Hand-over after the visit to the state purchasing agency for public repair workshops and vocational colleges.

They rebuild battery packs for bicycles and standby power, and today weld them by hand with uneven results. Their framework tender calls for 120 automatic battery spot welding machines a year: three-axis Cartesian, 8,000 A, with both electrodes pressing on the same cell end.

**Work**
- The largest pack is 20 x 13 cells of type 18650 (at most 18.6 x 65.3 mm) at 19.5 mm pitch, with nickel strip 0.2 mm thick and 8 mm wide on both ends.
- One face of that pack takes 4 minutes at most.
- Welding travel is 400 mm across and 500 mm in depth, at 600 mm/s, with 30 kg on the table.
- Weld positions repeat within 0.1 mm.
- Force can be set for each electrode from 25 to 50 N.

**Place**
- The machines stand in rows of 900 mm benches, so the cabinet is 900 x 900 mm in plan. When closed, nothing stands out more than 50 mm.
- Height is at most 2,100 mm, signal lamp included.
- Mass is at most 150 kg, for the workshops' lifting platforms.
- Packs are loaded from the front by a standing person, at 650 to 850 mm above the floor.
- The rooms are dry and indoors. Welding throws metal spatter.
- Supply is 220 V, 50 Hz, 1,000 W, and air at 4 to 6 bar.

**Safety and upkeep**
- Electrical equipment follows EN 60204-1. An emergency stop or an opened guard ends motion and welding, and nothing restarts by itself.
- The workshops do their own repairs with hand tools. Wear parts must be sizes that ordinary dealers sell.
- Every point above is checked at a witnessed acceptance test.

Our side: a general machine builder with machining, sheet metal, welding and assembly, and regular suppliers for castings, mouldings, profiles, plastics, springs, coatings, circuit boards and automation parts.

The designer's answer:

**What the pack and the weld ask for**

1. *Cycle.* The cells span 370.5 x 234 mm, inside the travel asked for. I ramp at 3 m/s². A step of 19.5 mm then takes 2√(0.0195/3) = 0.16 s, and I plan 0.46 s for the weld stroke. 260 cells x 0.62 s = 161 s.

2. *Forces.* The table with its gear weighs about 12 kg (estimate). (30 + 12) kg x 3 m/s² = 126 N. With screw and rotor inertia and friction I estimate 163 N.

**What moves: pack or head**

3. *The pack runs front to back, and the head runs left to right on a fixed beam.*
   - A gantry over a standing pack moves less mass, but the welding cables must then follow two axes. That adds at least 0.25 m to each 35 mm² cable: 0.5 m x 0.5 mΩ/m x 8,000 A = 2 V. 
   - A table that moves both ways needs 600 + 400 = 1,000 mm of width in a 900 mm cabinet.

**30 kg at 600 mm/s**

4. *Ball screw, 16 mm with 20 mm lead.* It turns at 1,800 rpm. A 1.9 N m closed-loop stepper keeps about a third of its torque there: 0.633 x 2π x 0.9 / 0.02 = 179 N. A direct belt on a pulley of 60 mm circumference turns at only 600 rpm, but even two thirds of the torque then gives 133 N. A 10 mm lead needs 3,600 rpm, where a stepper has little torque left.

5. *One module design for X and Y.* Each has an extruded base 140 mm wide, two miniature rails with four blocks, and a pair of 12 mm angular contact bearings at the motor end. The far bearing floats. X moves only about 6.7 kg (20 N), but shares the parts. Its travel is 430 mm: 400 for welding and 30 to run in.

6. *A third rail under the table's right side.* The table is 12 mm laminate, because live cells stand over it. Without the rail, 300 N on the fixture's right edge, 183 mm beyond the module's support, bends it by about 1.3 mm (E = 8 GPa).

7. *Ends of travel.* The table stops 17 mm before the rear pane. Buffers meet it 7 mm past the travel and can squeeze by 6 mm, which leaves 4 mm, or 2.5 mm at the presence switch's lead. On X a separate stop block ends the travel before the cable chain reaches the right door.

**A beam that must not twist**

8. *12.7 mm aluminium plate across two hood posts.* Two springs at 60 N push up 198 mm ahead of it. In mid-span the plate alone twists 11,880 N mm x 430 mm / (26,000 MPa x 97,000 mm⁴) = 0.002 rad. The tips rise 0.4 mm, which the springs absorb, and move 0.3 mm forward. The bolted module base stiffens it further. A dowel in each post carries the lower edge and sets height and level.

**Two tips, equal pressure**

9. *Each electrode has its own sprung plunger.* On one rigid holder, the tip that touches first would take all the force. Air cylinders would need two regulators and two more hoses to the head. The springs have 3 N/mm, and a knob with a lock ring sets 20 to 60 N at the weld. A sensor permits the pulse only after 2 mm of lift; a weld uses 3.3 of the 6 mm.

10. *Z axis.* It needs 2 x 60 N + 32 N return spring − 21 N slide weight = 131 N. The 1.2 N m motor on a 10 mm lead gives 226 N. Plungers and screw lie 55 mm apart, so the wide rail sees 120 N x 0.055 m = 6.6 N m of its 56. The return spring pushes up with 18 to 32 N, so the motor's detent has at most 32 − 21 = 11 N to hold without power, or 0.018 N m; its data sheet must confirm this.

11. *Tips.* Needles of 3 mm sit in copper holders and pass through 14 mm holes to the cell; their offset tips stand 5 mm apart.

**8,000 A to a moving head**

12. *Cables and hoses.* Two 35 mm² cables lie against each other in the X chain, with signal leads beyond its separators. Flexible braids take the weld stroke. I estimate 1.6 mΩ for the loop, so 12.8 V at full current. A smaller chain under the table carries two air tubes and one sensor lead.

**Holding and turning the pack**

13. *Laminate fixture, 430 x 265 x 82 mm.* Both plates have the same pockets, strip grooves and weld holes, so the fixture is turned over for the second face.

14. *Clamp.* A twin-rod cylinder presses the fixture against the left fence with about 150 N at 5 bar. Toward the front only friction holds: 0.2 x (294 + 2 x 150) = 119 N against 30 kg x 3 m/s² = 90 N.

**Cabinet, hood and stopping**

15. *Structure.* A welded frame of 41.3 mm tube with 1.2 mm wall carries a 6.35 mm aluminium deck at 648 mm. The hood is 40 mm slotted profile with acrylic panes. The console sits above the loading opening. Open, its 820 x 535 mm would let hands reach the moving table, so a clear guard closes it: a tray of 3 mm acrylic, 116 mm deep, held by a magnet on the left front post. Hinged at its rear edge, it would swing 122 mm past the cabinet's side and strike the next machine in the row. So it turns about its front right corner, between the ears of an aluminium cheek on the right post. At 90° it stands straight out in front, within the cabinet's width and clear of the table; at 112° the cheek's edge stops it. With its buffers squeezed the table reaches 35 mm out of the cabinet's front; the guard's pane begins at 41 mm, and its pull ends at 46 mm.

16. *Stop circuit.* The emergency stop and the switches of both side doors and the front guard act on a two-channel safety relay. The axes brake in 600/3,000 = 0.2 s. After 0.3 s the contactor, drive enables and clamp valve drop out. The weld trigger must drop at once, or a pulse could still follow; the circuit must be drawn so. Reset and then Start are needed to run again.

**Making, at 120 a year**

- Panels, console, drawer and brackets: laser-cut and folded on standard tools, with no dies of their own.
- Frame: sawn tube, welded, then coated. Drain holes in the floor let the wash out.
- Module bases: extruded, sawn, and milled on rail seats and bearing seats in one clamping.
- Bearing blocks, end plates and the head's main pieces: milled 6061, many of them located by dowels.
- Table, fixture and insulators: phenolic laminate, routed or milled.
- Front guard: one acrylic sheet, cut and bent hot by our plastics supplier.
- Plungers: sawn from rod, drilled soft, then hardened and ground. Barrels and knobs: turned.
- Bought: rails, screws, bearings, motors, drives, welding supply, computer, monitor, chains, valve and switches.

**Assembly and service**

- Weld and coat the cabinet; fit the wired electrical plate, then the deck.
- Mount the Y module, side rail, table and clamp.
- Raise the hood. Build beam, X module and head on the bench, slide them in from the side and set them on the dowels.
- Fit welding supply, console, roof, panes and cabinet doors. Put the fixture in, and hang the front guard. Its pivot screws go in through the hood's open right side, so the side doors come last.
- For service, needles come out with two set screws each. The plungers come out upward once body cover, force sensors, stop screws, barrels and insulators are off.

**Check against the brief**

- Travel 400 x 500 mm: met by the axes, 430 x 500; the table itself is only 405 mm deep.
- 600 mm/s with 30 kg: to be tested; 179 N against an estimated 163 N is a thin margin.
- 4 minutes a face: about 161 s calculated, without waits for charging; to be tested with the charging limit.
- Repeat within 0.1 mm: to be tested. The encoder resolves 0.005 mm, but beam twist varies along X and with the set force, by up to 0.3 mm at the tips for the plate alone. I must work it out with the module base, and thicken the beam if more than 0.1 mm remains.
- 25 to 50 N: met with the present springs, 20 to 60 N; to be checked again with catalogue springs.
- 8,000 A: to be tested through the full cable loop. At 3.4 ms every 0.92 s the cables carry 8,000 x √(0.0034 / 0.92) = 486 A rms, about twice what 35 mm² takes continuously. Thicker cables in a wider chain, or less energy a weld, must be worked out first.
- Pack of 20 x 13 cells: to be tested with cells of the largest size, which have only 0.1 mm of play in diameter and, with both strips, in length. The laminate between neighbouring pockets narrows to 0.9 mm at their mouths and can chip if cells are forced in.
- Plan 900 x 900 mm, 50 mm outstanding: met for the machine itself. Hinges stand out 10 mm, the front guard 46 mm, rear fittings 9 mm. With mains plug and air hose: to be tested. Straight ones would probably pass 50 mm, so I must add angled connectors to the model.
- Height: met, 1,870 mm with lamp.
- Mass 150 kg: missed, about 173 kg with fixture (estimate). Welding supply, fixture, both hood doors and the front guard (about 3 kg each) must come off before lifting: 173 − 20 − 3 − 3 x 3 = 141 kg, to be checked on a scale. I must ask the buyer whether he accepts this.
- Loading height: met, table top at 745 mm.
- 1,000 W: to be tested. With the welding supply's full 800 W, rated outputs and monitor would add up to 1,278 W, though they should not peak together. At 85% efficiency (estimate) the other two supplies and the monitor draw 458 / 0.85 + 20 = 559 W, so I order the welding supply with its charging limited to 440 W: 559 + 440 = 999 W. Within 4 minutes a face that gives at most 440 x 0.85 x 240 / 260 = 345 J a weld, or 3.4 ms at 8,000 A and 12.8 V; trial welds must show whether this joins the strip.
- Air 4 to 6 bar: to be tested; at 4 bar the clamp gives about 120 N, and friction then holds 107 N against 90 N.
- Spatter: to be tested. The X and Y modules have covers and wipers; the side rail has only the table above it and its block's wipers.
- Stop and restart: designed to EN 60204-1, to be tested.
- Dealer sizes: met for bearings (7001, 6000, 708, LM6UU), guides (size 15: miniature on X and Y, wide miniature on Z, standard under the table's right side) and motors (NEMA 23); the offset needles come from welding dealers. Ball screws of 16 x 20 and 12 x 10 mm are dealers' sizes, cut to length and with ends turned to order; our drawing of the ends goes with the machine. Missed for plungers and springs, which are our own parts. Springs must change to catalogue ones that fit the barrels' 10.2 mm bore and the slide's 11 mm hole, with weld forces, knob travel and the Z axis worked out again; for plungers I ask the buyer to take spares from us.
- Repairs with hand tools: to be tested. Most joints are screwed, but the insulators' spring pins must be driven out.

Weak spots I accept or leave open:
- The front opening has no light curtain and relies on its guard, whose switch lies in series with the side doors'. The risk assessment must settle this before delivery. In the 0.2 s of braking a hand at 1.6 m/s (ISO 13855) gets 320 mm in, and the table can be closer. The guards need locks that hold until standstill; the model has none.
- Every loading opens the guard and drops the contactor, so the welding supply has to start up again. How long that takes must be tested.
- Thrown open hard, the front guard strikes the cheek's edge only about 20 mm from its pivots. Whether the acrylic stands this must be tested.
- Beyond 90° the front guard swings out in front of the next machine, by about 325 mm at its stop, and can strike whoever works there. The risk assessment must settle this too.
- The cabinet doors have no lock, so the mains terminals on the electrical plate are sunk or covered.
- A full-speed run into the buffers must be tested. Stopping in 6 mm takes 0.6² / 0.012 = 30 m/s², or 900 N on 30 kg, and friction holds 119 N: the table needs a front stop for the fixture, not yet drawn.

The model that follows doesn't have the catalogue springs, guard locks, angled connectors and front stop for the fixture yet. I hold its release until they are in, the welding cables and the beam's twist are worked out, and the buyer has answered on the lifting weight and the plungers.

design.py (build123d, millimetres) builds the pieces and their assembly, and ends with product, the parts list, where each made piece names the folder of its shop programs. Part 1 of 6:

FILE: design.py
"""Single-sided 8000 A spot welder for packs of cylindrical cells: table (Y), cross carriage (X), weld stroke (Z)."""

import math
from collections import namedtuple
from functools import cache
from itertools import pairwise

from build123d import *


# ---------------------------------------------------------------- stock and threads
SKIN_T, PANEL_T, BRACKET_T, PLATE_T, ANGLE_T = 0.91, 1.21, 1.52, 1.9, 3.04  # sheet gauges
PANE_T = 3  # acrylic
ROOF_T, BACKPLATE_T = 1.52, 4.76  # aluminium sheet
PITCH = {3: 0.5, 4: 0.7, 5: 0.8, 6: 1, 8: 1.25, 14: 1}  # M14 is the fine thread of the force adjusters
TAP_DRILL = {3: 2.5, 4: 3.3, 5: 4.2, 6: 5, 8: 6.8, 14: 13}
CLEAR = {3: 3.4, 4: 4.5, 5: 5.5, 6: 6.6, 8: 9}
COUNTERBORE = {3: 6.2, 4: 7.5, 5: 9.5, 6: 11}
LEAD_IN = 0.5
PRESS, SLIP = 0.02, 0.03  # holes are reamed so much under a dowel that they hold, and so much over one that they slip on
DOWEL_D = 4  # ISO 2338, in the modules and the head
CLINCH_HOLE = 5.4  # self-clinching nut M4
RIGHT, LEFT, BACK, FRONT, UP, DOWN = (1, 0, 0), (-1, 0, 0), (0, 1, 0), (0, -1, 0), (0, 0, 1), (0, 0, -1)
SIDES = (-1, 1)

# ---------------------------------------------------------------- cabinet
SIZE = 900
HALF = SIZE / 2
TUBE, TUBE_R = 41.275, 2
TUBE_WALL = 1.2
BASE_Z, DECK_Z, DECK_T, MAT_T = 67, 648, 6.35, 2
FRAME_TOP = DECK_Z - DECK_T
SPAN = SIZE - 2 * TUBE
TUBE_AT = HALF - TUBE / 2
OPENING_H = FRAME_TOP - BASE_Z - 2 * TUBE
OPENING_Z = (FRAME_TOP + BASE_Z) / 2
BEARER_Y = (-150, 60)  # cross tubes under the deck
FOOT_AT, FOOT_PLATE, FOOT_PLATE_T, FOOT_D, FOOT_PAD_T = 390, 100, 7.94, 80, 12
FLOOR_HALF, FOOT_HOLE = 430, 17.5
DRAIN_D, DRAIN_MOUTH, DRAINS = 5.5, 6, [(a * x, b * y) for x, y in ((FOOT_AT, 170), (170, FOOT_AT)) for a in SIDES for b in SIDES]  # the wash before the powder coat runs out of the floor here
LUG, LUG_T, LUG_HOLE = 30, 4.76, 18  # weld-on tabs for deck, rear panel and electrical plate
LUG_AT = SPAN / 2 - LUG_HOLE
DECK_LUG_X, DECK_LUG_Y, REAR_LUG_Z = (-300, 0, 300), (-40, 270), 190
DECK_SCREWS = [(x, s * LUG_AT) for x in DECK_LUG_X for s in SIDES] + [(s * LUG_AT, y) for y in DECK_LUG_Y for s in SIDES]
WAY_D = 32  # bushed cable holes in the deck
WAYS = {"beam": (388, 165), "guard": (-388, 165), "console": (388, -312), "table": (260, 175), "motor": (-40, 350), "front": (-388, -312)}
SKIN_FLANGE = 15  # the flanges spring to the welded opening
FAN, FAN_T, FAN_BORE, FAN_PITCH, FAN_AT, GUARD_T = 120, 25, 115, 105, 250, 8
REAR_GAP, INLET_X, EARTH_X, AIR_X, INLET_Z, INLET_PITCH = 1.5, -300, -245, 320, -150, 40
DOOR_GAP, DOOR_DEPTH, DOOR_RETURN = 2, 20, 15
DOOR_W, DOOR_H = (SPAN - TUBE) / 2 - 2 * DOOR_GAP, OPENING_H - 2 * DOOR_GAP
PIVOT_IN, PIVOT_BACK, PIVOT_D = 16, 9, 6  # hidden hinge pins
PIVOT_X = SPAN / 2 - DOOR_GAP - PIVOT_IN
PULL_X, PULL_W, PULL_H, PULL_CUT = 78.5, 45, 107, (38, 96)
CATCH_Z, CATCH_PITCH, CATCH_BACK, CATCH_T = 150, 32, 9, 14  # magnetic catches
STUD_FOOT, FRAME_EARTH_X, RAIL_EARTH_X, DOOR_EARTH = 0.8, -48, 355, (PIVOT_X - 14, 380)  # earth studs

# ---------------------------------------------------------------- hood: 40 x 40 profile with 8 mm slots
PROFILE, SLOT, SLOT_DEEP, LIP, CORE = 40, 8.2, 13.5, 2, 6.8
HOOD_FRONT, HOOD_H = -375, 1000
HOOD_TOP = DECK_Z + HOOD_H
POST_X, FRONT_Y, MID_Y, REAR_Y = HALF - PROFILE / 2, HOOD_FRONT + PROFILE / 2, 165, HALF - PROFILE / 2
INNER = HALF - PROFILE
LOW_Z, SHELF_Z, LINTEL_Z, TOP_Z = DECK_Z + PROFILE / 2, 1040, 1203, HOOD_TOP - PROFILE / 2
SIDE_RAIL_L = REAR_Y - FRONT_Y - PROFILE
KEY_HOLE, PROFILE_THREAD, PORT_THREAD = 7, 22, 13
BRACKET, BRACKET_HOLE, BRACKET_Y = 32, 20, (-200, 340)
SILL, SILL_T, SILL_SCREWS = 38.1, 3, [(x, HALF - 22) for x in (-330, 0, 330)]
PANE_HOLE, PANE_EDGE, PANE_Z = 7, 5, (800, 1148, 1496)
REAR_PANE_SCREWS = [(s * POST_X, z) for s in SIDES for z in PANE_Z] + [(0, SHELF_Z), (0, TOP_Z)]
SIDE_PANE_FRONT = 180
SIDE_PANE_SCREWS = [(REAR_Y, z) for z in PANE_Z] + [(215, LOW_Z), (215, TOP_Z)]
SASH_W, SASH_T, SASH_GAP, GROOVE, GROOVE_W = 40, 10, 3, 7, 3.5  # frames of the side doors
PANE_ROOM = 3  # for the acrylic to grow in
SASH_L, SASH_H = MID_Y - FRONT_Y - PROFILE - 2 * SASH_GAP, HOOD_H - 2 * PROFILE - 2 * SASH_GAP
SASH_Y, SASH_Z = (MID_Y + FRONT_Y) / 2, DECK_Z + HOOD_H / 2
HINGE_Y, HINGE_HOLE, HINGE_Z, HINGE_T, KNUCKLE = MID_Y - PROFILE / 2 - SASH_GAP / 2, 21.5, 300, 4, 5
SASH_PULL, SASH_CATCH_Z = (-150, 130), 1400
SWITCH_Y, SWITCH_Z, SWITCH_BASE, SWITCH_EAR = -264, SASH_Z - (SASH_H - SASH_W) / 2, 56, 9  # guard switches of the side doors, on three-cornered plates
SWITCH_D, SWITCH_L, SWITCH_NUT, SWITCH_GAP, ACTUATOR = 18, 36, (24, 4), 3, (23, 7)  # M18 x 1, and its coded magnet on the door
SHIELD_X, SHIELD_Z, SHIELD_Y = (SASH_T - HALF - PANE_T, HALF - 5), (653, 1222), -494  # front guard: with the buffers squeezed, the table stays 6 behind its pane
SHIELD_DEEP, SHIELD_SOLE = HOOD_FRONT - SASH_GAP - SHIELD_Y, 82  # its sole ends over the deck, before the side guide
SHIELD_PIVOT, SHIELD_SWING, SHIELD_PULL = (SHIELD_X[1] - 16, SHIELD_Y + 14), 112.5, (-380, 940)  # it turns about its front right corner, and so stays within the cabinet's width up to 90 degrees
SHIELD_HINGE_Z, GUARD_CHEEK, GUARD_EAR = (700, 938, 1175), 156, (42, 33)  # screws of the cheek that carries its pivots; the cheek from front to rear; its ears
SHIELD_CATCH, SHIELD_CATCH_Z = (16, 4.5), 1100  # pot magnet on the left front post
FRONT_SWITCH_Y, FRONT_SWITCH_Z = FRONT_Y + LOW_Z - SWITCH_Z, 800  # its switch stands before the left front post, on the same plate as the side doors'
ROOF_EDGE = 10
ROOF_SCREWS = [(x, y) for x in (-250, 250) for y in (FRONT_Y, REAR_Y)] + [(s * POST_X, y) for s in SIDES for y in (-150, 250)]
LAMP_AT, LAMP_PITCH = (353, -298), 20
SHELF_X, SHELF_Y = (-40, 405), (150, 445)
SHELF_SCREWS = [(x, y) for x in (-25, 390) for y in (MID_Y, REAR_Y)]
SUPPLY, SUPPLY_AT, SUPPLY_FOOT = (415, 215, 348), (185, 290), 10
SUPPLY_FEET = [(a * 180, b * 70) for a in SIDES for b in SIDES]
SUPPLY_POSTS = [(62, 156), (80, 100)]  # output bars, from the middle of the case's lower front edge

# ---------------------------------------------------------------- console (heights from the floor)
SHIM_T = 1  # washers between console and posts
CONSOLE_W, CONSOLE_H, CONSOLE_Z = 2 * (INNER - SHIM_T), 381, (LINTEL_Z + TOP_Z) / 2
CONSOLE_SIDE, CONSOLE_LIP, CONSOLE_SCREW_Z = 32, 12, 150
SCREEN_W, SCREEN_H, SCREEN_Z = 488, 281, 1452
MONITOR, VESA = (500, 35, 296), 100  # 21.5 inch, VESA 100
HAT_W, HAT_H, HAT_FOOT = 514, 130, 26
HAT_STUDS = [(a * 272, b * 45) for a in SIDES for b in SIDES]
BUTTON_X, BUTTON_Z, BUTTON_HOLE = (317, 377), (1438, 1376, 1314), 22.3  # 22 mm controls
USB_Z, USB_CUT, USB_PITCH = 1504, (15, 8), 30
DRAWER_W, DRAWER_H, DRAWER_Z, DRAWER_GAP, GRIP = 521, 38, 1255, 1.5, (95, 19, 14)
TRAY_W, TRAY_H, TRAY_L, TRAY_START, DRAWER_TRAVEL = 494, 35, 225, 18, 170
RUNNER_L, RUNNER_T, RUNNER_START = 250, 12.7, 20
TRAY_SCREWS, CASE_SCREWS, CASE_BOLT_X, CASE_START = (45, 195), (45, 245), 238, 13  # from the console's face
DRAWER_LIP, STAY_W, STAY_TAB, STAY_HOLE = 15, 20, 26, 16
LIGHT_L, LIGHT_PITCH = 500, 480
HOOD_EARTH_X, CONSOLE_EARTH, EARTH_WASHER = 390, (290, 1570), (4.1, 14, 1)

# ---------------------------------------------------------------- linear modules: x along, y across, z up from the seat
MODULE_W, WALL_H, SEAT_Z, SCREW_Z = 140, 46, 10, 34
X_LENGTH, Y_LENGTH = 768, 707  # far end to motor face
X_TRAVEL, Y_TRAVEL, Z_TRAVEL = 430, 500, 35  # X: the rated 400 of welding travel and the run in from the park place
LEAD, Z_LEAD = 20, 10
END_T, MOTOR_PLATE_T = 15, 10
PORTS, END_DOWELS, END_DOWEL_DEEP = [(s * 65, z) for s in SIDES for z in (7, 41)], [(s * 66, 30.5) for s in SIDES], 11
RELIEF_W, RELIEF_H = 65, 3
COVER_FLAT, COVER_W, COVER_Z, COVER_EDGE_Z, COVER_T, COVER_SCREW_Y = 85, 119, 69.5, 59, 1.5, 32
RAIL_Y, RAIL_START, RAIL_PITCH, RAIL_W, RAIL_H = 44, 17, 40, 15, 16  # miniature 15 rail
DATUM_Y, DATUM_H, SEAT_STOCK = RAIL_Y - RAIL_W / 2, 2, 0.5  # each rail lies against a shoulder; the profile is extruded with stock for milling
BLOCK_X, BLOCK_HOLES = 22, [(a * 10, b * 12.5) for a in SIDES for b in SIDES]
HOME, CARRIAGE_L, CARRIAGE_TOP, WING_IN, WING_OUT, WING_Z, WING_TOP = 72, 76, 57, 61, 73, 47.5, 85
WING_HOLES, WING_DOWELS = [(a * 30, b * 67) for a in SIDES for b in SIDES], [(0, s * 67) for s in SIDES]
NUT_SEAT, NUT_D, NUT_HOLES = 24, 32, [(a * 18.2, b * 10.5) for a in SIDES for b in SIDES]
HOUSING_BACK, HOUSING_L, HOUSING_W, HOUSING_TOP = 78, 20, 104, 56  # fixed bearing block, from the motor face
SHOULDER_BACK = HOUSING_BACK - 4
HOUSING_SCREW_X, HOUSING_DOWEL_X, CAP, CAP_T, CAP_PITCH = 13, 4, 42, 4.76, 31
CAP_GAP = 0.3  # the caps press on the bearings, clear of the housings
FIXED_D, FLOAT_D, KEEL_Z, NUT_NOTCH = 28, 26, 13, 54.4  # seats of the 7001 and 6000 bearings; underside of the carriage
AXIS_BUFFER, BUFFER_AT, FREE_RUN = (20, 12), [(s * 38, 40) for s in SIDES], 7  # a carriage meets its buffers so far past the travel, and can squeeze them by half
X_STOP, X_STOP_GAP = HOME + X_TRAVEL + CARRIAGE_L / 2 + FREE_RUN + AXIS_BUFFER[1], 22  # it ends the X travel before the chain's loop reaches the door
STOP_X = {X_LENGTH: X_STOP, Y_LENGTH: Y_LENGTH - HOUSING_BACK}  # the faces that carry the far buffers
MOUNT_Y, MOUNT_Z, MOUNT_X = 57, 5, {X_LENGTH: (55, 352, 649), Y_LENGTH: (55, 325, 595)}
FLAG, FLAG_HOLES, FLAG_Z, FLAG_SPACER = (40, 22), (-14, -2), 51, 6  # it stands upright on the carriage, and passes the sensors' broad faces
OVERRUN, HOME_SENSOR = 1, 20  # a limit trips so far past the travel
SENSOR_X = {length: (HOME - FLAG[1] / 2 - OVERRUN, HOME + HOME_SENSOR, HOME + travel + FLAG[1] / 2 + OVERRUN) for length, travel in ((X_LENGTH, X_TRAVEL), (Y_LENGTH, Y_TRAVEL))}  # limit, home, limit
SENSOR_Z, SENSOR_HOLES = 35, [(s * 9, -4) for s in SIDES]
NEMA_PITCH, NEMA_PILOT, MOTOR_SIDE, MOTOR_L, Z_MOTOR_L = 47.14, 38.1, 57, 95, 80  # NEMA 23 face
NEMA_HOLES = [(a * NEMA_PITCH / 2, b * NEMA_PITCH / 2) for a in SIDES for b in SIDES]
Y_MODULE_X, Y_MODULE_FRONT = -145, -360
BEAM_L, BEAM_H, BEAM_T, BEAM_Z, HEAD_X = 878, 150, 12.7, 984, -352
BEAM_FACE = MID_Y - PROFILE / 2 - BEAM_T
BEAM_SCREWS, BEAM_SPARE_HOLES = ([(a * x, b * 57) for a in SIDES for b in SIDES] for x in (POST_X, 395))
LEDGE_D, LEDGE_L = 6, 40  # the beam's lower edge rests on a dowel in each post
LEDGE_Z = BEAM_Z - (BEAM_H + LEDGE_D) / 2

# ---------------------------------------------------------------- table (x and y in the machine, at the loading place)
TABLE_X, TABLE_Y, TABLE_T, TABLE_R, TABLE_Z = (-342, 258), (-472, -67), 12, 10, DECK_Z + WING_TOP  # with the buffers squeezed, its rear edge stays clear of the rear pane
TABLE_TOP = TABLE_Z + TABLE_T
RISER_X, RISER_W, RISER_H, RISER_FRONT, RISER_L = 159, 38.1, 18.5, -392, 640
SIDE_RAIL_LENGTH, SIDE_RAIL_PITCH, SIDE_RAIL_H, SIDE_BLOCK_Y = 630, 60, 28, -300
RISER_SCREWS = (-270, -90, 90, 270)  # from its middle
SPACER_W, SPACER_L, SPACER_SCREW_Y = 40, 62, 24
SPACER_H = WING_TOP - RISER_H - SIDE_RAIL_H
SIDE_BLOCK_HOLES = [(a * 13, b * 13) for a in SIDES for b in SIDES]
FIXTURE, FIXTURE_AT, FIXTURE_PLATE_T, FIXTURE_WALL_T = (430, 265, 82), (-110, -214.5), 15, 16
CELLS, CELL_PITCH, POCKET_D, POCKET_DEEP, WELD_HOLE = (20, 13), 19.5, 18.7, 6.9, 14  # 18650 cells, 18.6 x 65.3 at most, with a strip of 0.2 on each end
STRIP_W = 10  # grooves for the nickel strip, from cell to cell
POCKET_LEAD, POCKET_LEAD_ANGLE = 1.2, 60  # the pockets' mouths draw the cells in
FIXTURE_SCREW_Y = (-110, 0, 110)
FIXTURE_PIN_D, FIXTURE_PIN_L, FIXTURE_PIN_Y = 6, 24, 55  # half of each stands out of a wall, and guides the lid 5 before it meets the cells
CROSS_DOWEL_IN = 15  # steel threads for the fixture's screws, so far in from the walls' edges
FENCE_H, FENCE_T, FENCE_L, FENCE_SCREWS = 82, 15, 260, (-100, 0, 100)
FENCE_X = FIXTURE_AT[0] - FIXTURE[0] / 2 - FENCE_T / 2
BACKSTOP_L, BACKSTOP_T, BACKSTOP_X, BACKSTOP_SCREWS = 520, 10, -38, (-220, 0, 220)
BACKSTOP_Y = FIXTURE_AT[1] + FIXTURE[1] / 2 + BACKSTOP_T / 2
PRESENCE_AT, PRESENCE_PITCH, BACKSTOP_HOLES = (-150, 34), 28, [(-112, 29), (69, 29)]
JAW_X, JAW_T, JAW_LIFT, CLAMP_TRAVEL = 122, 8, 2, 17
CLAMP_PLATE_X, CLAMP_PLATE_Y, CLAMP_PLATE_T = (140, 280), (-335, -160), 14
CLAMP_SLOT_X, CLAMP_SLOT_Y = (212, 246), (-315, -180)
CYLINDER_X, CYLINDER, CYLINDER_ROD_Y = 150, (50, 62, 26), 14
CYLINDER_SCREWS = [(x, s * 26) for x in (10, 40) for s in SIDES]
CYLINDER_PORTS, JAW_SCREW_Y = [(8, -12), (40, -12)], 24

# ---------------------------------------------------------------- drag chains
# lower, upper: links in the straight runs; bend: hinges in the loop; way: +1 if the axis lengthens the lower run; carried: last links, which never reach the loop; separators: their places across a link
Chain = namedtuple("Chain", "axis body pitch height width lower bend upper way carried hole separators")
X_CHAIN = Chain("X", "carriage", 40, 34, 60, 2, 5, 12, 1, 4, 14, (2,))
Y_CHAIN = Chain("Y", "table", 24, 20, 36, 11, 4, 2, -1, 0, -9, ())
X_CHAIN_X, X_CHAIN_Y, X_CHAIN_TOP, TRAY_Z = 155, 88, 1220, BEAM_Z + BEAM_H / 2  # where the loop begins
Y_CHAIN_X, Y_CHAIN_Y = 260, -195
CHAIN_END_L, CHAIN_HOLES, CHAIN_END_T, CHAIN_FOOT, CHAIN_WALL, CHAIN_PLAY = 45, (24, 38), 3, 1, 2, 0.1  # end brackets, from their pin
COMB_L, COMB_PITCH = 10, 6.5  # teeth on each end bracket, to which the cables are tied
CHAIN_TRAY_X, CHAIN_TRAY_FRONT, CHAIN_TRAY_SCREWS = (28, 340), 54.5, (60, 190, 320)

# ---------------------------------------------------------------- head: origin in the middle of the X carriage's face
BACK_W, BACK_T, HEAD_W, HEAD_D, HEAD_Z, TOP_T, FLOOR_T = 80, 10, 92, 87, (-73, 98), 10, 6
CHEEK_T = (HEAD_W - BACK_W) / 2
CHEEK_SCREW_Z, LID_SCREW_Z, TOP_SCREW_Y, FLOOR_SCREW_Y = (-50, 0, 82), (-57, 13, 83), (-20, -70), (-20, -70)
Z_SCREW_Y, Z_SHOULDER, Z_THREAD_L = -58, 51, 85
Z_RAIL_L, Z_RAIL_W, Z_RAIL_T, Z_RAIL_ROWS, Z_RAIL_Z = 100, 42, 9.5, 23, -22  # wide miniature 15 rail
Z_BLOCK_Z, Z_BLOCK_HOLES = -6, [(a * 10, b * 22.5) for a in SIDES for b in SIDES]
Z_SEAT_Y, Z_GROOVE_PLAY = 1 - BACK_T, 0.3  # the rail and the bearing housing both lie against the left wall of one groove in the back
TOP_DOWELS = [(s * 32, -BACK_T / 2) for s in SIDES]  # they centre the motor over the screw
Z_HOUSING_Z, Z_HOUSING_FRONT, Z_HOUSING_SCREW_X, Z_CAP, Z_CAP_PITCH = (47, 65), -80, 15, 36, 26
SLIDE_W, SLIDE_Y, SLIDE_Z = 58, (-94, Z_SEAT_Y - RAIL_H), (-31, 30)
Z_BEARING_D, GUIDE_D, Z_SPACER_H = 22, 6, 4
Z_NUT_D, Z_NUT_HOLES = 24, [(a * 11.3, b * 11.3) for a in SIDES for b in SIDES]
RETURN_Y, RETURN_TOP = -79, 14
Z_BUFFER, Z_BUFFERS, Z_TOP_BUFFER, Z_TOP_BUFFERS = (12, 5), [(s * 20, -45) for s in SIDES], (10, 15), [(s * 15, -34) for s in SIDES]  # on the floor and on the slide, each 2 past the stroke
Z_SENSOR_AT, Z_FLAG_AT, LEAD_WAY, LEAD_WAY_D = (-72, 18), (-55, 12), (-25, 75), 12  # home sensor, and the bushed hole for its lead
BODY_W, BODY_FRONT, BODY_Z, BODY_R, BODY_COVER_Z = 65.5, -137, (-62, 27), 3, -22
BODY_SCREWS, BODY_GRIP, BODY_DOWELS = [(s * 9, z) for s in SIDES for z in (-10, 14)], 28, [(-22, -26), (22, 22)]
PLUNGER_X, PLUNGER_Y, PLUNGER_D, PLUNGER_Z, PLUNGER_LIFT = 21, -113, 6, (-80, 35), 6
BUSH_D, BUSH_L, SLEEVE_L, BUSH_PLAY, BUSH_SHOULDER = 12, 19, 20, 0.3, 10.5  # two LM6UU and a sleeve, between a shoulder and the keeper
BUSH_Z = (BODY_Z[0], BODY_Z[0] + BUSH_L + SLEEVE_L)
KEEPER, KEEPER_SCREWS = (60, 24), [(0, s * 7) for s in SIDES]
PIN_D, PIN_WALL, PIN_GAP, FOOT_PIN_Z = 3, 0.6, 0.36, -76
STOP_PIN, STOP_PIN_HEAD, STOP_PIN_Z, STOP_FLAT = (4, 10), (7, 3), 3, (2.2, 8)  # a shoulder screw on a flat of the plunger: from its axis, long
FORCE_SENSOR, FORCE_SENSOR_NOSE, FORCE_SENSOR_HOLE, FORCE_SENSOR_Y = (8, 23, 7.4), 4, 12.5, -129  # from its sensing spot to its end and to its screw
FREE_ZONE, FREE_ZONE_Y, FORCE_LIFT = 7, -125, 2  # no metal stands so near the spot; the stop pin's head slides under it, 0.8 away, from this lift on
FORCE_SENSOR_Z, SENSOR_GROOVE_W = STOP_PIN_Z + FORCE_LIFT + STOP_PIN_HEAD[0] / 2, FORCE_SENSOR[0] + 0.2
WELD_LIFT = 3.3  # the plungers give so far at a weld
ADJUST_M, BARREL_D, BARREL_BORE, BARREL_IN, COLLAR_H, BARREL_H, THREAD_RELIEF = 14, 15, 10.2, 8, 15, 41, (12.6, 2)
RING_D, RING_H, RING_Z, KNOB_D, KNOB_H, KNOB_DEEP, KNOB_EDGE, THREAD_START = 19, 5, 53, 21, 26, 22, 1, 0.7
SEAT_D, SEAT_T, SEAT_CUP, SEAT_PILOT = 9.6, 3, 5, (6.6, 4)
Coil = namedtuple("Coil", "wire outer coils free fitted")
FORCE_SPRING = Coil(1.2, 9.5, 12, 50, RING_Z + RING_H + KNOB_DEEP - PLUNGER_Z[1] - SEAT_T)  # 3 N/mm; 20 to 60 N at the weld, by the knob
RETURN_SPRING = Coil(1, 10, 34, 130, RETURN_TOP - HEAD_Z[0])  # 18 to 32 N: it balances the slide, which the motor's detent then holds without power
INSULATOR, INSULATOR_Z, INSULATOR_SCREW_X = (26, 16, 12), -83, 8
HOLDER_X, HOLDER_T, HOLDER_ARM, HOLDER_H, HOLDER_NOSE, HOLDER_KNEE = (0.8, 50), 16, 12, 32, 8, 22
LEAF_T = 0.25  # insulation on the holders' inner faces
ELECTRODE_X, ELECTRODE_D, ELECTRODE_L, TIP_D, TIP_L, TIP_OFFSET, TIP_Z = 3.25, 3, 60, 1.5, 1, 0.75, -143  # the tip is a short cone, which the shank cools: its own resistance takes it to 530 deg C in the longest pulse
SET_SCREW_Z = (-97, -108)
PAD, PAD_AT, PAD_SCREW, BAR, BAR_SCREW, BAR_LUG = (44, 60, 12), (-56, 24), 16, (20, 60, 8), 7, 21  # cable terminals on the cheeks
MAST_W, MAST_FOOT, MAST_TOP, MAST_REACH, MAST_SCREWS = 64, 76, X_CHAIN_TOP - BEAM_Z, 72, [(s * 18, 88) for s in SIDES]

# ---------------------------------------------------------------- electrical plate: x right, y up, z toward the doors
BACKPLATE, BACKPLATE_LUG_X = (520, OPENING_H - 8), 235
Unit = namedtuple("Unit", "size at holes")
DRIVE = Unit((34, 118, 76), [(-205, 140), (-155, 140), (-105, 140)], [(0, -54), (0, 54)])
CONTROLLER = Unit((150, 100, 30), [(20, 150)], [(a * 69, b * 35) for a in SIDES for b in SIDES])
BOARD = Unit((110, 90, 1.6), [(180, 150)], [(a * 50, b * 40) for a in SIDES for b in SIDES])
SUPPLY_48 = Unit((215, 115, 30), [(-135, -15)], [(a * 75, b * 25) for a in SIDES for b in SIDES])
SUPPLY_24 = Unit((129, 97, 30), [(65, -15)], [(a * 52.5, b * 38.5) for a in SIDES for b in SIDES])
COMPUTER = Unit((190, 120, 50), [(115, -160)], [(a * 89, b * 40) for a in SIDES for b in SIDES])
VALVE = Unit((22, 90, 26), [(165, 0)], [(0, -25), (0, 5)])
REGULATOR = Unit((40, 120, 46), [(225, 0)], [(-13, 50), (13, 50)])
DIN_RAIL = Unit((220, 35, 7.5), [(-125, -160)], [(-102, 0), (102, 0)])  # EN 60715
DIN_X = {"Breaker": -200, "Contactor": -155, "Safety relay": -116, "Terminal row": -72}
STANDOFF_H, EARTH_AT = 10, (-190, -225)
TERMINALS, TERMINAL_PITCH, TERMINAL_BAY, TERMINAL_Z, GUARD_WALL = 7, 11, (17, 8, 18), 21.5, 1.2  # of the supplies; their bay: deep, in from the sides, its floor
PLUGS = {"left force": (-36, 37), "right force": (-24, 37), "presence": (-12, 37), "welder": (2, 37), "Start button": (15, 37), "Weld button": (25, 37), "relay": (37, 37), "link": (-47, 0),
         "24 V": (-38, -37), "valve": (-26, -37), "pressure": (-16, -37), "lamp": (-4, -37), "Light selector": (8, -37), "light": (18, -37), "left fan": (28, -37), "right fan": (38, -37)}  # on the interface board

# ---------------------------------------------------------------- cross dowel, circlip DIN 471 and emergency stop, as sold
CROSS_DOWEL_M = 5  # thread's major diameter
CROSS_DOWEL_D = 10  # barrel diameter
CROSS_DOWEL_L = 12  # barrel length
CROSS_DOWEL_E = 6  # thread's axis below the slotted end
CROSS_DOWEL_SLOT = 1.5  # slot width and depth
CIRCLIP_T = 1  # ring thickness
CIRCLIP_LUG = 3.3  # height of the lugs, across the ring
CIRCLIP_B = 1.8  # ring's width opposite the gap
CIRCLIP_HOLE = 1.5  # plier holes
CIRCLIP_WIDE = 3.0  # width of a lug, along the ring
CIRCLIP_GROOVE = 9.6  # groove diameter
CIRCLIP_GAP = 2.4  # gap between the lugs, fitted
STOP_D = 22  # threaded body in the hole
STOP_COLLAR = 29.5  # collar diameter
STOP_COLLAR_H = 11  # collar height
STOP_HEAD = 40  # mushroom head diameter
STOP_HEAD_H = 19  # head height
STOP_RISE = 39  # head's top above the panel, without a key
STOP_TRAVEL = 5  # travel to the latch
STOP_KEY_D = 0  # lock barrel in the head, 0 for twist release
STOP_PANEL = 2
STOP_MAX_PANEL = 5  # thickest panel
STOP_NUT = 29  # fixing ring diameter
STOP_NUT_H = 6  # fixing ring height
STOP_DEEP = 47  # depth behind the panel's front, without solder tabs
STOP_BLOCK_W = 10  # width of one contact block
STOP_BLOCK_L = 38  # length of the contact blocks
STOP_BLOCKS = 2  # contact blocks side by side
STOP_SCREW = 5.5  # head of a terminal screw, turned from behind (0: solder tabs)
STOP_TERM_W = 0  # solder tab's width (0: screw terminals)
STOP_TERM_T = 0  # solder tab's thickness
STOP_TERM_L = 0  # solder tab's length


# ---------------------------------------------------------------- features
def facing(way, points, across=None):
    """Places at the points, with z along way."""
    return [Plane(p, x_dir=across, z_dir=way).location for p in points]


def box(x0, x1, y0, y1, z0, z1, mode=Mode.ADD):
    with Locations(((x0 + x1) / 2, (y0 + y1) / 2, (z0 + z1) / 2)):
        Box(abs(x1 - x0), abs(y1 - y0), abs(z1 - z0), mode=mode)


def boss(way, points, d, height, mode=Mode.ADD):
    with Locations(*facing(way, points)):
        Cylinder(d / 2, height, align=(Align.CENTER, Align.CENTER, Align.MIN), mode=mode)


def drill(way, points, d, depth):
    """Holes into the face that looks along way."""
    with Locations(*facing(way, points)):
        Cylinder(d / 2, depth, align=(Align.CENTER, Align.CENTER, Align.MAX), mode=Mode.SUBTRACT)


def sink(way, points, d, wide):
    with Locations(*facing(way, points)):
        Cone(d / 2, wide / 2, (wide - d) / 2, align=(Align.CENTER, Align.CENTER, Align.MAX), mode=Mode.SUBTRACT)


def tap(way, points, m, depth):
    """Blind threads, with the tap drill three pitches deeper."""
    drill(way, points, m, depth)
    drill(way, points, TAP_DRILL[m], depth + math.ceil(3 * PITCH[m]))


def counterbore(way, points, m, depth, through):
    drill(way, points, CLEAR[m], through)
    drill(way, points, COUNTERBORE[m], depth)


def countersink(way, points, m, through):
    drill(way, points, CLEAR[m], through)
    sink(way, points, CLEAR[m], 2.24 * m)


def seat(way, points, d, depth):
    """Bores for a fit, with a lead-in."""
    drill(way, points, d, depth)
    sink(way, points, d, d + 2 * LEAD_IN)


def dowel_hole(way, points, d, depth):
    """Blind reamed holes, with the drill a little deeper."""
    seat(way, points, d, depth)
    drill(way, points, round(d - 0.2, 1), depth + 1)


def flange(start, end, out, up, height, t, radius=None):
    """A right-angle bend and its leg, along the edge start-end of a sheet's outer face; out leads away from the sheet, up is the way the leg rises."""
    r = radius or t
    plane = Plane(start, x_dir=out, z_dir=Vector(out).cross(Vector(up)))
    with BuildSketch(plane) as section:
        with BuildLine():
            RadiusArc((0, 0), (r + t, r + t), -(r + t))
            Polyline((r + t, r + t), (r + t, height), (r, height), (r, r + t))
            RadiusArc((r, r + t), (0, t), r)
            Line((0, t), (0, 0))
        make_face()
    run = Vector(end) - Vector(start)
    extrude(section.sketch, amount=run.length, dir=run.normalized())


def pan(w, h, t, sides, ends):
    """A sheet on z = 0 with its edges folded up: the two at +-x by sides, the two at +-y by ends (0 leaves them flat)."""
    a, b = w / 2 - 2 * t * bool(sides), h / 2 - 2 * t * bool(ends)
    box(-a, a, -b, b, 0, t)
    for s in SIDES:
        if sides:
            flange((s * a, -b, 0), (s * a, b, 0), (s, 0, 0), UP, sides, t)
        if ends:
            flange((-a, s * b, 0), (a, s * b, 0), (0, s, 0), UP, ends, t)


def outline(*corners):
    """A polygon through the corners, taken anticlockwise."""
    turn = sum(a[0] * b[1] - a[1] * b[0] for a, b in zip(corners, corners[1:] + corners[:1]))
    return Polygon(*(corners if turn > 0 else corners[::-1]), align=None)


def both_sides(*half):
    """The corners of a shape that is symmetric about x = 0, from those of its right half."""
    return (*half, *((-x, y) for x, y in reversed(half)))


def row(length, pitch):
    """A rail's holes, about its middle."""
    count = int((length - 10) // pitch) + 1
    return [(k - (count - 1) / 2) * pitch for k in range(count)]


def at_z(points, z):
    return [(x, y, z) for x, y in points]


def at_y(points, y):
    return [(x, y, z) for x, z in points]


def at_x(points, x):
    return [(x, y, z) for y, z in points]


def about(centre, points):
    return [(centre[0] + a, centre[1] + b) for a, b in points]


def square(pitch):
    return [(a * pitch / 2, b * pitch / 2) for a in SIDES for b in SIDES]


def holes_of(unit):
    return [p for centre in unit.at for p in about(centre, unit.holes)]


def rail_length(length):
    return (STOP_X[length] - RAIL_START - 2) // 10 * 10


def rail_holes(length):
    return [(RAIL_START + rail_length(length) / 2 + x, s * RAIL_Y) for s in SIDES for x in row(rail_length(length), RAIL_PITCH)]


def bridges(length):
    """Where the bearing housing and, if the travel ends before it, the stop stand on a module's rail seats."""
    return sorted({STOP_X[length], length - HOUSING_BACK})


def mount_holes(length):
    return [(x, s * MOUNT_Y) for x in MOUNT_X[length] for s in SIDES]


# ================================================================ cabinet
def frame_tube(length):
    with BuildPart() as tube:
        with BuildSketch():
            RectangleRounded(TUBE, TUBE, TUBE_R)
            RectangleRounded(TUBE - 2 * TUBE_WALL, TUBE - 2 * TUBE_WALL, TUBE_R - TUBE_WALL, mode=Mode.SUBTRACT)
        extrude(amount=length / 2, both=True)
    return tube.part


def make_leg():
    return frame_tube(FRAME_TOP - BASE_Z)


def make_frame_rail():
    return frame_tube(SPAN)


def make_door_rail():
    with BuildPart() as rail:
        add(frame_tube(SPAN))
        drill(RIGHT, [(TUBE / 2, PIVOT_BACK - TUBE / 2, s * PIVOT_X) for s in SIDES], 7, 2 * TUBE_WALL)  # M5 rivet nuts
    return rail.part


def make_centre_post():
    with BuildPart() as post:
        add(frame_tube(OPENING_H))
        drill(RIGHT, [(TUBE / 2, DOOR_DEPTH + CATCH_BACK - TUBE / 2, CATCH_Z + s * CATCH_PITCH / 2) for s in SIDES], 3.1, TUBE)  # catch screws
    return post.part


def make_foot_plate():
    with BuildPart() as plate:
        with BuildSketch():
            RectangleRounded(FOOT_PLATE, FOOT_PLATE, 4)
        extrude(amount=FOOT_PLATE_T)
        drill(UP, [(0, 0, FOOT_PLATE_T)], FOOT_HOLE, FOOT_PLATE_T)
    return plate.part


def make_lug():
    with BuildPart() as lug:
        with BuildSketch() as blank:
            with Locations((LUG / 2 - LUG_HOLE, 0)):
                Rectangle(LUG, LUG)
            fillet(blank.vertices().group_by(Axis.X)[-1], 6)
        extrude(amount=-LUG_T)
        drill(UP, [(0, 0, 0)], 5, LUG_T)
    return lug.part


def make_floor():
    with BuildPart() as floor:
        with BuildSketch():
            Rectangle(2 * FLOOR_HALF, 2 * FLOOR_HALF)
            with GridLocations(2 * FOOT_AT, 2 * FOOT_AT, 2, 2):
                RectangleRounded(FOOT_PLATE + 12, FOOT_PLATE + 12, 6, mode=Mode.SUBTRACT)
        extrude(amount=SKIN_T)
        drill(DOWN, at_z(DRAINS, 0), DRAIN_D, SKIN_T)
        sink(DOWN, at_z(DRAINS, 0), DRAIN_D, DRAIN_MOUTH)
    return floor.part


def make_side_skin():
    with BuildPart() as skin:
        pan(SPAN, OPENING_H, SKIN_T, SKIN_FLANGE, SKIN_FLANGE)
        drill(DOWN, [(FAN_AT, 0, 0)], FAN_BORE, SKIN_T)
        drill(DOWN, at_z(about((FAN_AT, 0), square(FAN_PITCH)), 0), CLEAR[4], SKIN_T)
    return skin.part


def make_rear_panel():
    with BuildPart() as panel:
        pan(SPAN - 2 * REAR_GAP, OPENING_H - 2 * REAR_GAP, SKIN_T, 0, SKIN_FLANGE)
        drill(DOWN, [(a * LUG_AT, b * REAR_LUG_Z, 0) for a in SIDES for b in SIDES], CLEAR[6], SKIN_T)
        with BuildSketch():
            with Locations((INLET_X, INLET_Z)):
                RectangleRounded(28, 48, 2)  # IEC C14 inlet with switch
                with GridLocations(INLET_PITCH, 1, 2, 1):
                    Circle(CLEAR[3] / 2)
            with Locations((AIR_X, INLET_Z)):
                Circle(7.1)  # M14 bulkhead union
            with Locations((EARTH_X, INLET_Z)):
                Circle(CLEAR[4] / 2)
        extrude(amount=SKIN_T, mode=Mode.SUBTRACT)
    return panel.part


def make_door():
    """Its face on z = 0, the hinge edge toward -x."""
    with BuildPart() as door:
        a, b, bend = DOOR_W / 2 - 2 * PANEL_T, DOOR_H / 2 - 2 * PANEL_T, 2 * PANEL_T
        box(-a, a, -b, b, 0, PANEL_T)
        for s in SIDES:
            flange((-a, s * b, 0), (a, s * b, 0), (0, s, 0), UP, DOOR_DEPTH, PANEL_T)
            drill((0, s, 0), [(PIVOT_IN - DOOR_W / 2, s * DOOR_H / 2, PIVOT_BACK)], PIVOT_D + 0.3, PANEL_T)
        flange((-a, -b, 0), (-a, b, 0), LEFT, UP, DOOR_DEPTH, PANEL_T)
        flange((a, -b, 0), (a, b, 0), RIGHT, UP, DOOR_DEPTH - bend, PANEL_T)
        strike = DOOR_H / 2 - DOOR_DEPTH
        flange((DOOR_W / 2, -strike, DOOR_DEPTH - bend), (DOOR_W / 2, strike, DOOR_DEPTH - bend), UP, LEFT, DOOR_RETURN, PANEL_T)  # the catch holds on this return
        with BuildSketch():
            with Locations((DOOR_W / 2 + DOOR_GAP + TUBE / 2 - PULL_X, 0)):
                RectangleRounded(*PULL_CUT, 2)
        extrude(amount=PANEL_T, mode=Mode.SUBTRACT)
    return door.part


def make_deck():
    with BuildPart() as deck:
        with BuildSketch():
            RectangleRounded(SIZE, SIZE, TUBE_R)
        extrude(amount=-DECK_T)
        countersink(UP, at_z(DECK_SCREWS, 0), 5, DECK_T)
        drill(UP, at_z(WAYS.values(), 0), WAY_D, DECK_T)
        module = [(Y_MODULE_X - y, Y_MODULE_FRONT + x) for x, y in mount_holes(Y_LENGTH)]
        riser = [(RISER_X, RISER_FRONT + RISER_L / 2 + y) for y in RISER_SCREWS]
        brackets = [(s * (INNER - BRACKET_HOLE), y) for s in SIDES for y in BRACKET_Y]
        drill(UP, at_z(module + riser + brackets + SILL_SCREWS, 0), 5, DECK_T)
        drill(UP, [(Y_CHAIN_X + Y_CHAIN.hole, Y_CHAIN_Y + Y_CHAIN.lower * Y_CHAIN.pitch + k, 0) for k in CHAIN_HOLES], 4, DECK_T)
    return deck.part


def make_mat():
    """Cut round all that is bolted to the deck."""
    with BuildPart() as mat:
        with BuildSketch():
            outline(*both_sides((HALF, -HALF), (HALF, HOOD_FRONT - 1), (INNER - 1, HOOD_FRONT - 1), (INNER - 1, HALF - SILL - 1)))
            with Locations((Y_MODULE_X, Y_MODULE_FRONT + Y_LENGTH / 2)):
                RectangleRounded(MODULE_W + 2, Y_LENGTH + 2, 1, mode=Mode.SUBTRACT)
            with Locations((RISER_X, RISER_FRONT + RISER_L / 2)):
                RectangleRounded(RISER_W + 2, RISER_L + 2, 1, mode=Mode.SUBTRACT)
            with Locations((Y_CHAIN_X, Y_CHAIN_Y - Y_CHAIN.pitch)):
                RectangleRounded(Y_CHAIN.width + 2, (Y_CHAIN.lower + 1) * Y_CHAIN.pitch + CHAIN_END_L + 1, 1, align=(Align.CENTER, Align.MIN), mode=Mode.SUBTRACT)
            with Locations(*[(s * (INNER - BRACKET / 2), y) for s in SIDES for y in BRACKET_Y]):
                RectangleRounded(BRACKET + 2, BRACKET + 2, 1, mode=Mode.SUBTRACT)
            with Locations(*WAYS.values()):
                Circle(WAY_D / 2 + 0.5, mode=Mode.SUBTRACT)
        extrude(amount=MAT_T)
    return mat.part


def make_electrical_plate():
    with BuildPart() as plate:
        with BuildSketch():
            RectangleRounded(*BACKPLATE, 6)
        extrude(amount=-BACKPLATE_T)
        drill(UP, [(a * BACKPLATE_LUG_X, b * (OPENING_H / 2 - LUG_HOLE), 0) for a in SIDES for b in SIDES], CLEAR[6], BACKPLATE_T)
        tapped = [p for unit in (DRIVE, CONTROLLER, COMPUTER, VALVE, REGULATOR, DIN_RAIL) for p in holes_of(unit)]
        drill(UP, at_z([*tapped, EARTH_AT], 0), 4, BACKPLATE_T)
        drill(UP, at_z(holes_of(SUPPLY_48), 0), CLEAR[4], BACKPLATE_T)
        drill(UP, at_z(holes_of(SUPPLY_24) + holes_of(BOARD), 0), CLEAR[3], BACKPLATE_T)
    return plate.part


def make_interface_board():
    with BuildPart() as board:
        with BuildSketch():
            Rectangle(*BOARD.size[:2])
            with Locations(*BOARD.holes):
                Circle(1.6, mode=Mode.SUBTRACT)
        extrude(amount=BOARD.size[2])
    return board.part


# ================================================================ hood
@cache
def hood_profile(length):
    face = PROFILE / 2
    with BuildPart() as bar:
        with BuildSketch():
            RectangleRounded(PROFILE, PROFILE, 2)
            with PolarLocations(0, 4):
                Polygon(*both_sides((5, face - SLOT_DEEP), (10.5, 12), (10.5, face - LIP), (SLOT / 2, face - LIP), (SLOT / 2, face)), align=None, mode=Mode.SUBTRACT)
            with GridLocations(30.5, 30.5, 2, 2):
                RectangleRounded(6.5, 6.5, 0.8, mode=Mode.SUBTRACT)
            Circle(CORE / 2, mode=Mode.SUBTRACT)
        extrude(amount=length)
    return bar.part


def hood_member(length, across=(), along=(), tapped=True):
    """A length of profile with key holes along x and y at those heights, and M8 in both ends."""
    with BuildPart() as member:
        add(hood_profile(length))
        for z in across:
            drill(RIGHT, [(PROFILE / 2, 0, z)], KEY_HOLE, PROFILE)
        for z in along:
            drill(BACK, [(0, PROFILE / 2, z)], KEY_HOLE, PROFILE)
        if tapped:
            drill(UP, [(0, 0, length)], 8, PROFILE_THREAD)
            drill(DOWN, [(0, 0, 0)], 8, PROFILE_THREAD)
    return member.part


def make_front_post():
    return hood_member(HOOD_H, (LINTEL_Z - DECK_Z, TOP_Z - DECK_Z), (LOW_Z - DECK_Z, TOP_Z - DECK_Z), tapped=False)


def make_rear_post():
    return hood_member(HOOD_H, (SHELF_Z - DECK_Z, TOP_Z - DECK_Z), (LOW_Z - DECK_Z, TOP_Z - DECK_Z), tapped=False)


def make_mid_post():
    with BuildPart() as post:
        add(hood_member(HOOD_H - 2 * PROFILE, across=(SHELF_Z - DECK_Z - PROFILE,)))
        drill(FRONT, [(0, -PROFILE / 2, LEDGE_Z - DECK_Z - PROFILE)], LEDGE_D - PRESS, PROFILE)
    return post.part


def make_side_rail():
    return hood_member(SIDE_RAIL_L, along=(MID_Y - FRONT_Y - PROFILE / 2,))


def make_cross_rail():
    return hood_member(2 * INNER)


def make_hood_bracket():
    with BuildPart() as bracket:
        box(2 * ANGLE_T, BRACKET, -BRACKET / 2, BRACKET / 2, 0, ANGLE_T)
        flange((2 * ANGLE_T, -BRACKET / 2, 0), (2 * ANGLE_T, BRACKET / 2, 0), LEFT, UP, BRACKET, ANGLE_T)
        drill(DOWN, [(BRACKET_HOLE, 0, 0)], CLEAR[6], ANGLE_T)
        drill(LEFT, [(0, 0, BRACKET_HOLE)], CLEAR[6], ANGLE_T)
    return bracket.part


def make_switch_plate():
    """The switch is its origin; its foot is screwed to a low side rail or a front post."""
    foot = [(s * SWITCH_BASE / 2, LOW_Z - SWITCH_Z) for s in SIDES]
    with BuildPart() as plate:
        with BuildSketch():
            outline(*both_sides(foot[1], (SWITCH_D / 4, SWITCH_D / 2)))
            offset(amount=SWITCH_EAR)
            Circle(SWITCH_D / 2 + 0.1, mode=Mode.SUBTRACT)
            with Locations(*foot):
                Circle(CLEAR[5] / 2, mode=Mode.SUBTRACT)
        extrude(amount=ANGLE_T)
    return plate.part


def make_rear_sill():
    """An angle along x, which closes the hood under the rear pane; the table's motor stands over its foot."""
    with BuildPart() as sill:
        with BuildSketch(Plane.YZ):
            outline((0, 0), (SILL, 0), (SILL, SILL_T), (SILL_T, SILL_T), (SILL_T, SILL), (0, SILL))
        extrude(amount=INNER - 1, both=True)
        drill(UP, [(x, HALF - y, SILL_T) for x, y in SILL_SCREWS], CLEAR[6], SILL_T)
    return sill.part


def make_rear_pane():
    with BuildPart() as pane:
        with BuildSketch():
            RectangleRounded(SIZE - 2 * PANE_EDGE, HOOD_H - 2 * PANE_EDGE, 4)
            with Locations(*[(x, z - SASH_Z) for x, z in REAR_PANE_SCREWS]):
                Circle(PANE_HOLE / 2, mode=Mode.SUBTRACT)
            with Locations((SUPPLY_AT[0], 190)):  # air for the welding supply
                with GridLocations(24, 1, 12, 1):
                    SlotOverall(140, 8, rotation=90, mode=Mode.SUBTRACT)
        extrude(amount=PANE_T / 2, both=True)
    return pane.part


def make_side_pane():
    with BuildPart() as pane:
        with BuildSketch():
            with Locations(((HALF - PANE_EDGE - SIDE_PANE_FRONT) / 2, 0)):
                RectangleRounded(HALF - PANE_EDGE - SIDE_PANE_FRONT, HOOD_H - 2 * PANE_EDGE, 4)
            with Locations(*[(y - SIDE_PANE_FRONT, z - SASH_Z) for y, z in SIDE_PANE_SCREWS]):
                Circle(PANE_HOLE / 2, mode=Mode.SUBTRACT)
        extrude(amount=PANE_T / 2, both=True)
    return pane.part


def make_door_pane():
    """It stands in the lower rail's groove."""
    lap = 2 * (SASH_W - GROOVE) + PANE_ROOM
    with BuildPart() as pane:
        with BuildSketch():
            with Locations((0, -PANE_ROOM / 2)):
                RectangleRounded(SASH_L - lap, SASH_H - lap, 2)
            with Locations(SASH_PULL):
                RectangleRounded(*PULL_CUT, 2, mode=Mode.SUBTRACT)
        extrude(amount=PANE_T / 2, both=True)
    return pane.part


def sash_profile(length):
    """Door frame section: the pane's groove looks along +x, the screw port lies on the axis."""
    with BuildPart() as bar:
        with BuildSketch():
            RectangleRounded(SASH_W, SASH_T, 1)
            with Locations((SASH_W / 2, 0)):
                Rectangle(2 * GROOVE, GROOVE_W, mode=Mode.SUBTRACT)
            with Locations((-11.5, 0)):
                RectangleRounded(14, SASH_T - 3, 0.8, mode=Mode.SUBTRACT)
            with Locations((8, 0)):
                RectangleRounded(7, SASH_T - 3, 0.8, mode=Mode.SUBTRACT)
            Circle(TAP_DRILL[4] / 2, mode=Mode.SUBTRACT)
        extrude(amount=length / 2, both=True)
    return bar.part


def make_lock_stile():
    with BuildPart() as stile:
        add(sash_profile(SASH_H))
        counterbore(LEFT, [(-SASH_W / 2, 0, s * (SASH_H - SASH_W) / 2) for s in SIDES], 4, 16, SASH_W)
    return stile.part


def make_hinge_stile():
    with BuildPart() as stile:
        add(make_lock_stile())
        drill(BACK, [(0, SASH_T / 2, s * HINGE_Z) for s in SIDES], CLEAR[5], SASH_T)
    return stile.part


def make_sash_rail():
    with BuildPart() as rail:
        add(sash_profile(SASH_L - 2 * SASH_W))
        for s in SIDES:
            drill((0, 0, s), [(0, 0, s * (SASH_L / 2 - SASH_W))], 4, PORT_THREAD)
    return rail.part


def make_bottom_rail():
    with BuildPart() as rail:
        add(make_sash_rail())
        drill(BACK, [(0, SASH_T / 2, SWITCH_Y - SASH_Y)], 4, SASH_T)  # the guard switch's magnet
    return rail.part


def make_front_guard():
    """A clear tray with its face on z = 0, z into the hood and y down; the table's front end runs inside it."""
    w, h = SHIELD_X[1] - SHIELD_X[0], SHIELD_Z[1] - SHIELD_Z[0]
    spot = lambda y, z: (sum(SHIELD_Z) / 2 - z, y - SHIELD_Y)
    with BuildPart() as guard:
        pan(w, h, PANE_T, SHIELD_DEEP, SHIELD_DEEP)
        box(-w / 2, w / 2, h / 2 - PANE_T, h / 2, SHIELD_SOLE, SHIELD_DEEP, Mode.SUBTRACT)
        for s in SIDES:
            drill((0, s, 0), [(SHIELD_PIVOT[0] - sum(SHIELD_X) / 2, s * h / 2, SHIELD_PIVOT[1] - SHIELD_Y)], PIVOT_D + 0.3, PANE_T)
        drill(LEFT, at_x([spot(HOOD_FRONT - SHIELD_CATCH[1] - BRACKET_HOLE, SHIELD_CATCH_Z)], -w / 2), CLEAR[5], PANE_T)
        drill(LEFT, at_x([spot(FRONT_SWITCH_Y, FRONT_SWITCH_Z)], -w / 2), CLEAR[4], PANE_T)
        with BuildSketch():
            with Locations((SHIELD_PULL[0] - sum(SHIELD_X) / 2, sum(SHIELD_Z) / 2 - SHIELD_PULL[1])):
                RectangleRounded(*PULL_CUT, 2)
        extrude(amount=PANE_T, mode=Mode.SUBTRACT)
    return guard.part


def make_guard_cheek():
    """Its outer face on z = 0, x to the rear and y down; the front guard turns between its ears, and ends its swing on its front edge."""
    t, w, middle = ANGLE_T, GUARD_CHEEK, SHIELD_Y + GUARD_CHEEK / 2
    h = SHIELD_Z[1] - SHIELD_Z[0] + 2 * (DOOR_GAP + t)
    with BuildPart() as cheek:
        pan(w, h, t, 0, GUARD_EAR[1])
        for s in SIDES:
            box(GUARD_EAR[0] - w / 2, w / 2, s * (h / 2 - 2 * t), s * h / 2, 0, GUARD_EAR[1], Mode.SUBTRACT)  # the ears end before the deck and the post
            drill((0, -s, 0), [(SHIELD_PIVOT[1] - middle, s * (h / 2 - t), HALF + t - SHIELD_PIVOT[0])], 7, t)  # M5 rivet nuts
        drill(UP, [(FRONT_Y - middle, sum(SHIELD_Z) / 2 - z, t) for z in SHIELD_HINGE_Z], CLEAR[5], t)
    return cheek.part


def make_roof():
    with BuildPart() as roof:
        with BuildSketch():
            with Locations((0, (HOOD_FRONT + HALF) / 2)):
                Rectangle(SIZE - 2 * ROOF_EDGE, HALF - HOOD_FRONT - 2 * ROOF_EDGE)
            with Locations(*[(s * POST_X, y) for s in SIDES for y in (FRONT_Y, REAR_Y)]):
                RectangleRounded(PROFILE + 2, PROFILE + 2, 2, mode=Mode.SUBTRACT)
            with Locations(*ROOF_SCREWS):
                Circle(CLEAR[6] / 2, mode=Mode.SUBTRACT)
            with Locations(LAMP_AT):
                Circle(6, mode=Mode.SUBTRACT)
                with PolarLocations(LAMP_PITCH, 4):
                    Circle(CLEAR[4] / 2, mode=Mode.SUBTRACT)
        extrude(amount=ROOF_T)
    return roof.part


def make_shelf():
    """Its origin lies under the middle of the welding supply."""
    local = lambda points: [(x - SUPPLY_AT[0], y - SUPPLY_AT[1]) for x, y in points]
    with BuildPart() as shelf:
        with BuildSketch():
            with Locations(*local([(sum(SHELF_X) / 2, sum(SHELF_Y) / 2)])):
                RectangleRounded(SHELF_X[1] - SHELF_X[0], SHELF_Y[1] - SHELF_Y[0], 5)
            RectangleRounded(260, 150, 20, mode=Mode.SUBTRACT)  # cooling air
            with Locations(*local(SHELF_SCREWS), *SUPPLY_FEET):
                Circle(CLEAR[6] / 2, mode=Mode.SUBTRACT)
        extrude(amount=PLATE_T)
    return shelf.part
